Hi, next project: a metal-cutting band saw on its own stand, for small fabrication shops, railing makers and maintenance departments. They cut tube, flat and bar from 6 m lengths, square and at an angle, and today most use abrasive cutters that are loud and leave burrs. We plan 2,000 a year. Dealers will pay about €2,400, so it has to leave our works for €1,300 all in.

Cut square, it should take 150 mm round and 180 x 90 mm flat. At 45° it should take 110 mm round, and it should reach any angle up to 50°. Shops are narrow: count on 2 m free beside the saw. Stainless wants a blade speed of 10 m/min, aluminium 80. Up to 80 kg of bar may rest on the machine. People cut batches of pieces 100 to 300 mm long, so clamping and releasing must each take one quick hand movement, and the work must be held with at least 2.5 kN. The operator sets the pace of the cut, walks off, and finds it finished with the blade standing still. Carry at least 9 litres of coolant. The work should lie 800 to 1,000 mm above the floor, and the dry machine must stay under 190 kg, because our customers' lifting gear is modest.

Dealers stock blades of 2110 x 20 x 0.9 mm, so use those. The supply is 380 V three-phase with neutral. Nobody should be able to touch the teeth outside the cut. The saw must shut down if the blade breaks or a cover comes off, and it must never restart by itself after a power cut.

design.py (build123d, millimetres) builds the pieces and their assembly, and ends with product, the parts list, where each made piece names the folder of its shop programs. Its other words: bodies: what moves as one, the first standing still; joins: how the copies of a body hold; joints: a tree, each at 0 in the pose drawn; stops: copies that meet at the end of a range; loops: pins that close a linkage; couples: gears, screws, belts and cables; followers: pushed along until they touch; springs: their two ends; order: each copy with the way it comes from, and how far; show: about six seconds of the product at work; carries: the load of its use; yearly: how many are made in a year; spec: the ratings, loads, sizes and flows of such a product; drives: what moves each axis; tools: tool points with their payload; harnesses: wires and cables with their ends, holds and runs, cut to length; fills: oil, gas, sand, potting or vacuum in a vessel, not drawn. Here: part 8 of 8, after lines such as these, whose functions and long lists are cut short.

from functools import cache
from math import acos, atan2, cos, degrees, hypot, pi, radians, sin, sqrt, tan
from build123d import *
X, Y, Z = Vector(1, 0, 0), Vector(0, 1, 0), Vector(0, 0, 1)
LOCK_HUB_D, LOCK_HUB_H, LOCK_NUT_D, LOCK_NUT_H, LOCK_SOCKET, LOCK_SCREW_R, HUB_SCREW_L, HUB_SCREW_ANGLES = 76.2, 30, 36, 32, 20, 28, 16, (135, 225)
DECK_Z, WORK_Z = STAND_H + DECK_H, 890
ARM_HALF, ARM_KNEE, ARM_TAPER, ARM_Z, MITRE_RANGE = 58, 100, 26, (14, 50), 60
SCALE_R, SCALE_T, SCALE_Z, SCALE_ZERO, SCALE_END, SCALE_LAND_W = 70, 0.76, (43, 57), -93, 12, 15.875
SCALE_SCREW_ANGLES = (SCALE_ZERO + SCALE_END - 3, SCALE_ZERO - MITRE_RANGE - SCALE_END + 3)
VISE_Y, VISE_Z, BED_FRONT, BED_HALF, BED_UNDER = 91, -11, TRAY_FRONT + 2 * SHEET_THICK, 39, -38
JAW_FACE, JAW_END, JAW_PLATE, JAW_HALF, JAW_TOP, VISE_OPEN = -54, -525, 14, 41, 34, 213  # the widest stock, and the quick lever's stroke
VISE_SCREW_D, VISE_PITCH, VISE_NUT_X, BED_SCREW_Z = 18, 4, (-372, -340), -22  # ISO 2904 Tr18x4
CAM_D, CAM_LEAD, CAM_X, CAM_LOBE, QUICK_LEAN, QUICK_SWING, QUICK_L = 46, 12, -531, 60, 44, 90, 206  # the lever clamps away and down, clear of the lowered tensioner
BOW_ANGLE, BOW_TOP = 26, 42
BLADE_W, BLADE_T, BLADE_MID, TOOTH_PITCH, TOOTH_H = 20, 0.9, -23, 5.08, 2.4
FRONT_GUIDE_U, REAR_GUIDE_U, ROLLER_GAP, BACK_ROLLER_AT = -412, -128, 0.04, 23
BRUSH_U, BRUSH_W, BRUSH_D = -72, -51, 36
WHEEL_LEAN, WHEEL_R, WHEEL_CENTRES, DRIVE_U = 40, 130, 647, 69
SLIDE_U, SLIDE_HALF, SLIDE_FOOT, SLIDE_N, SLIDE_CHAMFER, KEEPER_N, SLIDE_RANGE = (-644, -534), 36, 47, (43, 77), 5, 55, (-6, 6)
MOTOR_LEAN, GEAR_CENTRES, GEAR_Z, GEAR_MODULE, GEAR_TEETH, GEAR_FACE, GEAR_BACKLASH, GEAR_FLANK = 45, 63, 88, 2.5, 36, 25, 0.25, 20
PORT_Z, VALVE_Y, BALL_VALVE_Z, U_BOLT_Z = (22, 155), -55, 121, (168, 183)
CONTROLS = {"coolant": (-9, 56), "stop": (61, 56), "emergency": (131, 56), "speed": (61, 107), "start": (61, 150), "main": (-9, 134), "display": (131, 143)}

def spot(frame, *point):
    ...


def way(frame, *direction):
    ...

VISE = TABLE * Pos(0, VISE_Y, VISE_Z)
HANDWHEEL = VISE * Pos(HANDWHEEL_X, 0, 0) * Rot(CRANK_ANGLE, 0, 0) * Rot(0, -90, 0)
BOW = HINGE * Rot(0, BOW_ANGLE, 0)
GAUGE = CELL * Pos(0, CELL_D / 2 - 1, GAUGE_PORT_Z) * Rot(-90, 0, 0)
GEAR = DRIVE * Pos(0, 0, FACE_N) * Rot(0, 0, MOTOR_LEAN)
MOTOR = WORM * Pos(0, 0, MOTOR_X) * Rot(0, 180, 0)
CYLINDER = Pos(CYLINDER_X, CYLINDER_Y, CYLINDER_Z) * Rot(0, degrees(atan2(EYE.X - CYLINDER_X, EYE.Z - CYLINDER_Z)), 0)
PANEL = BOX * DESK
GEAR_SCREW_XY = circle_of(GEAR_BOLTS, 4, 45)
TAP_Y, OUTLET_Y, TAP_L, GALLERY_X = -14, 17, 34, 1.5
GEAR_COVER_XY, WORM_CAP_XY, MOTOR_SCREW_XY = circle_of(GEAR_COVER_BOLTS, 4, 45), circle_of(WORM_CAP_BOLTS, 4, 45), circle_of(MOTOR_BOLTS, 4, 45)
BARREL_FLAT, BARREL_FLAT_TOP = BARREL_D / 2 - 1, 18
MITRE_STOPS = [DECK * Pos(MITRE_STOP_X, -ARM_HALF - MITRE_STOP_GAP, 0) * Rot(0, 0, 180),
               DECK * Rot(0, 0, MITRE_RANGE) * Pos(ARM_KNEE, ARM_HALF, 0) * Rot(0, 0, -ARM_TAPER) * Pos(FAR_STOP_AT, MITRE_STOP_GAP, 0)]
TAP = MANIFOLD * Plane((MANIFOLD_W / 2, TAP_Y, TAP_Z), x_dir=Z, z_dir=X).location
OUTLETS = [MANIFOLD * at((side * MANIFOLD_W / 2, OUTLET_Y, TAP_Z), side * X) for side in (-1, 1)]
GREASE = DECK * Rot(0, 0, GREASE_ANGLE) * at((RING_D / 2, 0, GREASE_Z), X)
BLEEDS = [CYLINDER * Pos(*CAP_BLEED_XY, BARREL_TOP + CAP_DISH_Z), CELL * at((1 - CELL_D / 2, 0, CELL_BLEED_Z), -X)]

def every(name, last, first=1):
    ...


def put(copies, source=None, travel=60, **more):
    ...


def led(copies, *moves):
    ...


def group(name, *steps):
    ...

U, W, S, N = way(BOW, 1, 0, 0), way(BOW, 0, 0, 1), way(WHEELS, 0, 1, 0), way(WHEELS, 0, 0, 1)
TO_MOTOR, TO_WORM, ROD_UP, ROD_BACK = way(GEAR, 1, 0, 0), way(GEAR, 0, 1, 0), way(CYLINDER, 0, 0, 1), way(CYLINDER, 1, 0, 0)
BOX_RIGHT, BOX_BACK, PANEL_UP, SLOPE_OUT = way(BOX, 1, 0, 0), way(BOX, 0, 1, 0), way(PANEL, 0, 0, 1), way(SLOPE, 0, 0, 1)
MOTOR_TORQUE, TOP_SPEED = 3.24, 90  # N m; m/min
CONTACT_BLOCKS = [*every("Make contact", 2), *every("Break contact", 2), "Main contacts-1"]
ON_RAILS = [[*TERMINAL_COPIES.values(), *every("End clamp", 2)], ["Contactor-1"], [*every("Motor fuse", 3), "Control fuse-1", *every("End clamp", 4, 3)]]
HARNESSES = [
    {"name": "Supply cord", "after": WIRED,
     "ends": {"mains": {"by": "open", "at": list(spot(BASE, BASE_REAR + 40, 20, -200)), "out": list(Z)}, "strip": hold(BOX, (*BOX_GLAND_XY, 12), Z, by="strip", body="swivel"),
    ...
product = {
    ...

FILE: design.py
    "drives": [
        {"joint": "motor", "by": ["Motor housing-1", "Motor shaft-1"], "rated": MOTOR_TORQUE, "peak": 1.5 * MOTOR_TORQUE, "speed": round(degrees(TOP_SPEED * 1000 / 60 / WHEEL_R) * GEAR_TEETH), "brake": False},
    ],

    "tools": [{"on": "Blade-1", "at": list(spot(BOW, (FRONT_GUIDE_U + REAR_GUIDE_U) / 2, 0, BLADE_MID - BLADE_W / 2)), "payload_kg": 0}, {"on": "Table-1", "at": [-28, VISE_Y, WORK_Z], "payload_kg": 100}],
    "carries": [{"on": ["Table-1"], "newtons": 1000}],
    "fills": [{"in": "Base floor-1", "of": "water", "litres": 11},  # cutting emulsion
              {"in": "Gear housing-1", "of": "synthetic oil", "litres": 0.4},  # polyglycol worm gear oil ISO VG 220: the mesh's efficiency is 0.75, and the bath stays under 95 C at the motor's rating
              {"in": "Cylinder barrel-1", "of": "mineral oil", "litres": 0.149},  # it covers the upper port over the whole stroke; the air in and under the cap takes up the rod's volume
              {"in": "Load cell-1", "of": "mineral oil", "litres": 0.005}],
    # Supplies: 380 V three-phase with neutral, 3.5 A, by a cord of 5 x 1.5 mm2 to the main switch; 220 V, 0.3 A, from L3 through the control fuse; 24 V DC, 0.25 A, from the power supply, its minus earthed.
    # Motor, 0.95 kW 2.3 A: motor fuses, poles 1 to 3 of the contactor, inverter (4 to 71 Hz, with overload protection), screened motor cable in the conduit. Nothing switches the inverter's output.
    # Contactor coil, 24 V: emergency stop, cover switch (terminals 1 and 2), break switch (terminals 2 and 3), each on a cable of its own. Any of them takes the inverter and the pump off the mains.
    # Start and stop, three-wire on the inverter's own 24 V: the start button to its start input; the contactor's auxiliary contact, the end switch (terminals 4 and 5) and the stop button to its stop input.
    # So the inverter ramps the blade down after each cut, and runs again only at a new press of the start button.
    # The end switch is wired at its NC contact; the break switch at its NO contact, which the taut blade keeps closed.
    # Pump, 220 V 45 W: control fuse, pole 4 of the contactor, coolant switch, the inverter's run relay, terminals P and N, pump cable. Fan, 24 V 2 W: from the power supply.
    # Speed knob and display: the inverter's analogue input and output. Earth: box, console, inverter, motor and pump from the earth terminals; the base by a strap across the swivel; stand and tank cover by toothed washers.
    # Screens: the motor cable's braid is gripped all round by the EMC fitting on the motor and the EMC nut in the box, and its drain wire goes on to the earthed screen poles of motor and inverter.
    # Those of the speed and display cables are earthed at the inverter only; at the console they end on a spare pole.
    "harnesses": HARNESSES,
    "order": [
        # Stand
        put("Stand side-1"), put(every("Stand gusset", 4), -Y),
        group("far stand side", put("Stand side-2"), put(every("Stand gusset", 8, 5), Y)),
        put("Stand end-1", Y), put("Stand end-2", Y), put(every("Stand bolt", 6), Y, 30), put(every("Stand nut", 6), -Y, 16),
        put("@far stand side", Y), put(every("Stand bolt", 12, 7), -Y, 30), put(every("Stand nut", 12, 7), Y, 16),
        # Base
        group("base", put("Deck-1"), put("Pivot plate-1", -Z), put("Pivot sleeve-1", -Z), put(every("Stop block", 2), Z), put("Base floor-1", -Z), put("Drain boss-1", X),
              put(["Base boss-1", "Base boss-3"], -Y), put(["Base boss-2", "Base boss-4"], Y), put("Base near side-1", -Y), put("Base far side-1", Y), put(every("Tank ledge", 2), Z), put(every("Front tab", 2), SLOPE_OUT)),
        put("@base", Z), *[led([f"Base {piece}-{k}", f"Base {piece}-{k + 2}"], -30 * Z, 60 * out) for k, out in ((1, -Y), (2, Y)) for piece in ("washer", "bolt")],
        put("Drain plug-1", X), put(["Earth stud-4", *every("Hose clip stud", 2)], -X, 20), put("Earth nut-4", X, 20), put(every("Hose clip", 2), X, 20), put(every("Hose clip nut", 2), X, 20),
        put("Stock rest-1", Y), put(every("Rest bolt", 2), Y), led(every("Rest nut", 2), -50 * Y, -400 * X),
        put("Suction strainer-1", Z, 160), group("tank cover", put("Tank cover-1"), put([*every("Pump nut", 2), "Clip nut-1"], -Z), put("Suction grommet-1", Z)),
        put("@tank cover", Z), put(every("Tank washer", 4), Z), put(every("Tank screw", 4), Z), put("Coolant pump-1", Z), put(every("Pump screw", 2), Z),
        put("Cable clip-2", Z), put("Clip screw-2", Z),
        # Swivel, table and lock
        *[put(f"Mitre stop {piece}-{k + 1}", way(place, 0, -1, 0), 30) for k, place in enumerate(MITRE_STOPS) for piece in ("nut", "bolt")], put("Pivot ring-1", Z), put(every("Ring screw", 4), Z),
        group("swivel arm", put("Swivel arm-1"), put("Mitre scale-1", way(Rot(0, 0, SCALE_ZERO - MITRE_RANGE / 2), 1, 0, 0)),
              *[put(f"Scale screw-{k + 1}", way(Rot(0, 0, angle), 1, 0, 0)) for k, angle in enumerate(SCALE_SCREW_ANGLES)],
              put(["Hinge bearing cup-1", "Hinge bearing cone-1"], -Y), put(["Hinge bearing cup-2", "Hinge bearing cone-2"], Y),
              put("Upper stop nut-1", X), put("Upper stop bolt-1", X), put("Depth stop nut-1", Z), put("Depth stop bolt-1", Z), put("Lower spring post-1", Y), put("Grease nipple-1", way(GREASE, 0, 0, 1)),
              put("Console bracket-1", -Y), put(every("Console bracket screw", 2), -Y, 100)),
        put("@swivel arm", Z, 80),
        group("table", put("Table-1"), put("Spindle-1", -Z), put("Vise nut-1", Z), put("Pointer-1", -Y), put(every("Pointer screw", 2), -Y)),
        put("@table", Z, 200), put("Lock washer-1", -Z, 40), put("Lock nut-1", -Z, 38), put("Lock hub-1", -Z, 38),
        *[put(f"Hub screw-{k + 1}", way(Rot(0, 0, angle), 1, 0, 0), 30) for k, angle in enumerate(HUB_SCREW_ANGLES)],
        put("Lock lever-1", -X, 250), put("Lock screw-1", -Z, 20), put("Front plate-1", -X, 250), put(every("Front washer", 2), SLOPE_OUT), put(every("Front screw", 2), SLOPE_OUT), put("Lock grip-1", -X, 120),
        put("Bed support-1", Y, 100), put(every("Support washer", 4), -X), put(every("Support screw", 4), -X), led(every("Support nut", 2), 20 * X, 30 * Z, -450 * Y),
        # Vise and length stop
        put("Vise jaw-1", -X, 340), put("Thrust pin-1", -X), put("Vise spring-1", -Z), put("Spring collar-1", -Z), put("Quick lever-1", -X), put("Thrust ring-1", -X), put("Vise screw-1", -X, 400, lead=VISE_PITCH, at=list(VISE.position)), put("Collar pin-1", -Z),
        group("handwheel", put("Handwheel bush-1"), put("Vise handwheel-1", -X), put("Crank insert-1", -X)),
        put("@handwheel", -X), put("Handwheel pin-1", way(HANDWHEEL, 1, 0, 0)), put("Crank nut-1", -X), put("Crank handle-1", -X), put("Crank screw-1", -X, 100),
        put("Stop rod-1", -Y), put("Stop rod screw-1", Z), put("Stop arm-1", -Y, 130), put("Stop knob-1", X, 30),
        # Bow
        group("motor flange", put("Motor flange-1"), put("Worm cap seal-2", -TO_MOTOR), put("Worm seal-1", TO_MOTOR)),
        group("worm cap", put("Worm cap-1"), put("Worm cap seal-1", TO_MOTOR)),
        group("output shaft", put("Output shaft-1"), put("Shaft key-2", TO_MOTOR), put("Worm wheel-1", N), put(["Tail bearing inner-1", "Tail bearing outer-1"], N)),
        group("gear cover", put("Gear cover-1"), put("Gear cover seal-1", -N), put("Oil sight glass-1", N)),
        group("gearbox", put("Gear housing-1"), put(["Main bearing inner-1", "Main bearing outer-1"], N, 130), put("@output shaft", N, 180), led("Worm-1", 6.3 * TO_WORM, -170 * TO_MOTOR),
              put(["Worm bearing inner-1", "Worm bearing outer-1"], -TO_MOTOR), put("@worm cap", -TO_MOTOR), put(every("Worm cap screw", 4), -TO_MOTOR),
              put(["Worm bearing inner-2", "Worm bearing outer-2"], TO_MOTOR), put("@motor flange", TO_MOTOR), put(every("Worm cap screw", 8, 5), TO_MOTOR),
              put("@gear cover", N), put(every("Gear cover screw", 4), N), put("Output seal-1", -N),
              put("Wheel support washer-1", -N), put("Shaft key-1", TO_MOTOR), put("Oil plug-1", -TO_WORM), put("Breather-1", TO_WORM)),
        group("slide", put("Axle block-1"), put("Idler axle-1", -N), put("Tension slide-1", N), put(every("Tracking washer", 3), N), put(every("Tracking screw", 3), N)),
        group("cell piston", put("Cell piston-1"), put(["Cell outer seal-1", "Cell inner seal-1"], U)),
        group("load cell", put("Load cell-1"), put("@cell piston", -U), put(["Gauge stem-1", "Gauge case-1", "Gauge dial-1", "Gauge pointer-1", "Gauge glass-1"], way(GAUGE, 0, 0, 1)),
              *[put(f"Bleed {piece}-2", way(BLEEDS[1], 0, 0, 1)) for piece in ("seal", "screw")]),
        group("idler", put("Idler wheel-1"), put(["Idler bearing inner-2", "Idler bearing outer-2"], N), put("Idler spacer-1", -N), put(["Idler bearing inner-1", "Idler bearing outer-1"], -N)),
        *[group(f"{end.lower()} guide", put(f"{end} guide head-1"), put([f"Back roller inner-{k}", f"Back roller outer-{k}"], -W), put(every("Back roller washer", 2 * k, 2 * k - 1), -W),
                put(f"Back roller pin-{k}", Y), put(every("Roller spacer", 2 * k, 2 * k - 1), -W),
                *[put([f"Side roller inner-{j}", f"Side roller outer-{j}"], -W) for j in range(4 * k, 4 * k - 4, -1)],
                put([f"Roller axle-{k}", f"Roller eccentric-{k}"], -W), *[put(every(f"Roller {piece}", 2 * k, 2 * k - 1), W) for piece in ("washer", "nut")],
                put(every("Roller set screw", 2 * k, 2 * k - 1), inward), put(f"Guide hose tail-{k}", W), *[put("Guard pin-1", -U)] * (k == 1))
          for k, end, inward in ((1, "Front", U), (2, "Rear", -U))],
        group("front guard", put("Guard bracket-1"), put("Blade guard-1", -N), put("Guard shield-1", -U)),
        group("cover", put("Bow cover-1"), put("Jaw pocket-1", N), put("Key tab-1", -N), put("Cover key-1", N), put(every("Cover key screw", 2), N)),
        group("bow", put("Bow-1"), put("Hinge shaft-1", -Y), put("Dust cover-2", -Y, 100), put("Upper spring post-1", -Y), put("Cylinder bracket-1", N), put(every("Cylinder bracket screw", 3), N, 35),
              put(every("Cylinder bracket dowel", 2), N, 35), put("@gearbox", N, 90),
              *[led(f"Gear {piece}-{k + 1}", 26 * N, *([way(GEAR, x, y, 0)] if y < 0 else [75 * TO_WORM] if x > 0 else [70 * S, -36 * U]), 200 * N) for k, (x, y) in enumerate(GEAR_SCREW_XY) for piece in ("washer", "screw")],
              put(["Motor housing-1", "Motor cowl-1", "Motor shaft-1"], TO_MOTOR), *[led(f"Motor bolt-{k + 1}", -16.2 * TO_MOTOR, way(MOTOR, x / 2, 0, 0), 150 * TO_WORM) for k, (x, y) in enumerate(MOTOR_SCREW_XY)],
              put("Motor gland-1", -N, 20), put("@slide", N, 90), put(every("Keeper", 2), N), put(every("Keeper screw", 6), N), put("Tension lock nut-1", N), put("Tension rod-1", -U, 120), put("Disc spring stack-1", -U, 120), put("Trip disc-1", -U, 100),
              put("@load cell", -U, 100), put(["Thrust bearing seat-1", "Thrust bearing race-1"], -U), put("Tension handwheel-1", -U),
              put("Break switch plate-1", N), put(every("Break plate washer", 2), N), put(every("Break plate screw", 2), N),
              put(["Break switch-1", "Break switch plunger-1"], N), put(every("Break switch washer", 2), N), put(every("Break switch screw", 2), N),
              put("Drive wheel-1", -N), put("Wheel washer-1", -N), put("Wheel lock washer-1", -N), put("Wheel bolt-1", -N),
              put("@idler", -N), put("Idler washer-1", -N), put("Idler bolt-1", -N), put("Blade-1", -N),
              put("@rear guide", W, 25), put(every("Guide screw", 4, 3), -Y), put("Brush bracket-1", -W), led("Brush bracket screw-1", 13 * U, -80 * W),
              put("Rear guard-1", -W, 80), put(every("Guard screw", 2), Y, 30), put("Chip brush-1", -W), put("Brush axle-1", Y, 25), put("Brush nut-1", -Y, 12),
              led("@front guard", 200 * U, -80 * N), led("@front guide", 60 * U, 45 * W, -120 * Y), *[led(f"Guard {piece}-1", -17 * U, -120 * Y) for piece in ("washer", "bolt")],
              put("Guide bar-1", -Y), put(every("Guide screw", 2), -Y), put(every("Guide jack screw", 4), -Y),
              put(["Bar handle-1", "Bar stop screw-1", "Guide clamp-1"], -Y), put("Bar handle screw-1", -Y, 90), put("Clamp washer-1", -Y), put("Clamp lever-1", -Y),
              put("Name plate-1", N), put(every("Name plate screw", 4), N), put(every("Bow gland", 2), N, 15), put("Cable clip-1", N), put("Clip screw-1", N),
              put("Cover switch-1", U), put(every("Cover switch screw", 2), U),
              put("Manifold-1", S), put(every("Manifold screw", 2), S), put("Manifold plug-1", N, 20), put("Hose clip-3", S), put("Hose clip screw-1", S),
              put(["Coolant tap-1", "Coolant tap lever-1"], U), put("Manifold hose tail-1", -U), put(every("Manifold hose tail", 3, 2), U),
              put("@cover", -N), put(every("Cover knob", 4), -N)),
        put("@bow", Y, 100), put("Dust cover-1", -Y), put("Hinge nut-1", -Y), put("Bow spring-1", -Y, 12),
        # Feed cylinder
        group("cylinder cap", put("Cylinder cap-1"), put(["Cap seal-1", "Rod seal-1"], -ROD_UP), put("Rod wiper-1", ROD_UP)),
        group("piston", put("Piston-1"), put("Piston seal-1", ROD_UP), put("Piston check valve-1", ROD_UP), put("Piston rod-1", ROD_UP), put("Piston nut-1", -ROD_UP)),
        group("valves", put(["Needle valve-1", "Needle valve nut-1", "Needle valve knob-1"]), put(["Ball valve-1", "Ball valve lever-1"], -ROD_UP), put("Valve fitting-1", -ROD_UP), put("Bypass tube-1", -ROD_UP)),
        group("cylinder", put("Cylinder barrel-1"), put("Cylinder foot-1", -ROD_UP), put("@piston", ROD_UP, 110), put("@cylinder cap", ROD_UP, 110),
              put(["Barrel fitting-1", "Barrel nipple-1"], -Y), put("@valves", -Y), put("Bleed seal-1", ROD_UP), put("Bleed screw-1", ROD_UP),
              put("Switch plate-1", -ROD_BACK), put(every("U bolt", 2), ROD_BACK, 80), put(every("U bolt nut", 4), -ROD_BACK), put(["End switch-1", "End switch plunger-1"], -ROD_BACK), put(every("End switch screw", 2), -ROD_BACK),
              put("Striker-1", ROD_UP), put("Eye nut-1", ROD_UP), put("Rod eye-1", ROD_UP)),
        led("@cylinder", -22 * ROD_BACK, 26 * ROD_UP, -20 * ROD_BACK, -150 * Y), put("Cylinder pin-1", -Y, 90), put("Cylinder nut-1", -Y, 20), put("Eye screw-1", -Y),
        # Control box
        put("Console arm-1", -Y), put(every("Console arm washer", 4), Z), put(every("Console arm screw", 4), Z),
        group("control box", put("Box shell-1"), put(every("Box cover nut", 4), -BOX_RIGHT, 10), put([*every("Box stud", 8), "Earth stud-1"], -BOX_RIGHT, 20), put("Earth stud-3", -BOX_BACK, 20),
              put("Box floor-1", -Z), put(every("Box sill", 2), BOX_RIGHT), put("Console tray-1", Z), put(every("Box stud", 10, 9), -Z, 20),
              put(every("Console nut", 2), BOX_RIGHT, 10), put(every("Console nut", 4, 3), -BOX_RIGHT, 10), put("Box handle-1", -BOX_BACK), put(every("Box handle screw", 2), BOX_BACK, 20),
              put(["Box gland-1", "Conduit gland-1", *every("Small gland", 4)], -Z), led("Box gland nut-1", 12 * Z, 35 * BOX_BACK, 100 * BOX_RIGHT),
              led("Conduit gland nut-1", 12 * Z, 100 * BOX_RIGHT), led(every("Small gland nut", 4), 12 * Z, -20 * BOX_BACK, 100 * BOX_RIGHT)),
        put("@control box", Z), put(every("Box screw", 3), Z, 30),
        put("Earth nut-1", BOX_RIGHT, 20), put("Earth nut-3", BOX_BACK, 20), led(every("Mounting rail", 3), 15 * BOX_RIGHT, 30 * BOX_BACK, 140 * BOX_RIGHT),
        led(every("Box stud nut", 6), 15 * BOX_RIGHT, 30 * BOX_BACK, 140 * BOX_RIGHT),
        led("Inverter-1", 8 * BOX_RIGHT, -25 * BOX_BACK, 140 * BOX_RIGHT), put(every("Box stud nut", 8, 7), BOX_RIGHT, 140), put("Power supply-1", Z), put(every("Box stud nut", 10, 9), Z),
        *[led(device, 6 * BOX_RIGHT, 220 * Z) for device in sum(ON_RAILS, [])], put("Filter fan-1", BOX_BACK, 40),
        put("Earth nut-5", BOX_RIGHT, 20), put("Earth nut-7", BOX_BACK, 20), put("Earth nut-8", X, 20),
        group("console", put("Console hood-1"), put("Console cheek-1", -BOX_RIGHT), put("Console cheek-2", BOX_RIGHT), put("Control panel-1", PANEL_UP), put("Emergency stop disc-1", PANEL_UP),
              *[put(list(unit), PANEL_UP, 80) for unit in (("Start button-1", "Start button cap-1"), ("Stop button-1", "Stop button cap-1"), ("Emergency stop-1", "Emergency stop head-1"),
                                                           ("Coolant switch-1", "Coolant switch knob-1"), ("Speed potentiometer-1", "Speed knob-1"), ("Main switch-1", "Main switch knob-1"), ("Speed display-1",))],
              led(every("Device nut", 6), -43 * PANEL_UP, -100 * Z), led(CONTACT_BLOCKS, -8.5 * PANEL_UP, -3 * BOX_BACK - 2 * Z, -100 * Z), put("Outlet filter-1", BOX_BACK, 20),
              led("Hood seal-1", 3 * BOX_BACK, -40 * Z), led("Hood seal-2", -3 * BOX_BACK, -40 * Z), put("Earth stud-2", BOX_BACK, 20), put("Earth nut-2", -BOX_BACK, 20), put("Earth nut-6", -BOX_BACK, 20)),
        group("drip tray", put("Drip tray-1"), put(every("Drip hook", 2), -Z)), put("@drip tray", Z, 30),
        put("@console", Z), put(every("Console screw", 2), -BOX_RIGHT, 20), put(every("Console screw", 4, 3), BOX_RIGHT),
        put("Box gasket-1", BOX_RIGHT), put("Box cover-1", BOX_RIGHT), put(every("Box cover screw", 4), BOX_RIGHT),
        put("Motor lid-1", TO_WORM), put(every("Motor lid screw", 4), TO_WORM),
    ],
    "show": [
        {"move": {"bow": 14, "vise screw": -1440, "mitre lock": 30}, "seconds": 1.2},
        {"move": {"mitre": 45}, "seconds": 1.2},
        {"move": {"mitre lock": 0, "quick lever": QUICK_SWING, "hold lever": 90}, "seconds": 0.6},
        {"move": {"bow": -BOW_ANGLE, "motor": 2 * 360 * GEAR_TEETH, "brush": 2 * 360 * 2 * WHEEL_R / BRUSH_D}, "seconds": 3, "steady": True},
        {"move": {"bow": 0, "quick lever": 0}, "seconds": 1},
    ],
    "spec": {
        "grams": 154000,
        "size": [1370, 720, 1440],
        "volts": 380, "watts": 995,
        "mates": [["Motor flange-1", "IEC 80 B14 input", list(MOTOR.position), list(TO_MOTOR)], ["Drive wheel-1", "keyed hub 28"], ["Console hood-1", "22 hole", list(spot(PANEL, *CONTROLS["start"], 0)), list(PANEL_UP)]],
        "work": [{"drive": "vise screw", "by": "hand", "out": "vise", "travel": VISE_OPEN, "newtons": 3000}, {"drive": "tension wheel", "by": "hand", "out": "tension slide", "travel": SLIDE_RANGE[1] - SLIDE_RANGE[0], "newtons": 5000}],
        "loads": [{"in": "Cylinder barrel-1", "bar": 10}, {"in": "Load cell-1", "bar": 60}],
        "flows": [{"of": "mineral oil", "bar": 10, "in": list(spot(CYLINDER, 0, -BARREL_FLAT, PORT_Z[0])), "out": list(spot(CYLINDER, 0, -BARREL_FLAT, PORT_Z[1])), "open": {"hold lever": 90}, "shut": {"hold lever": 0}, "bore": 1},
                  *[{"of": "water", "bar": 0.3, "in": list(spot(TAP, 0, 0, TAP_L + 20)), "out": list(spot(outlet, 0, 0, 20)), "open": {"tap": 0}, "shut": {"tap": 90}, "bore": 4} for outlet in OUTLETS]],
    },
}
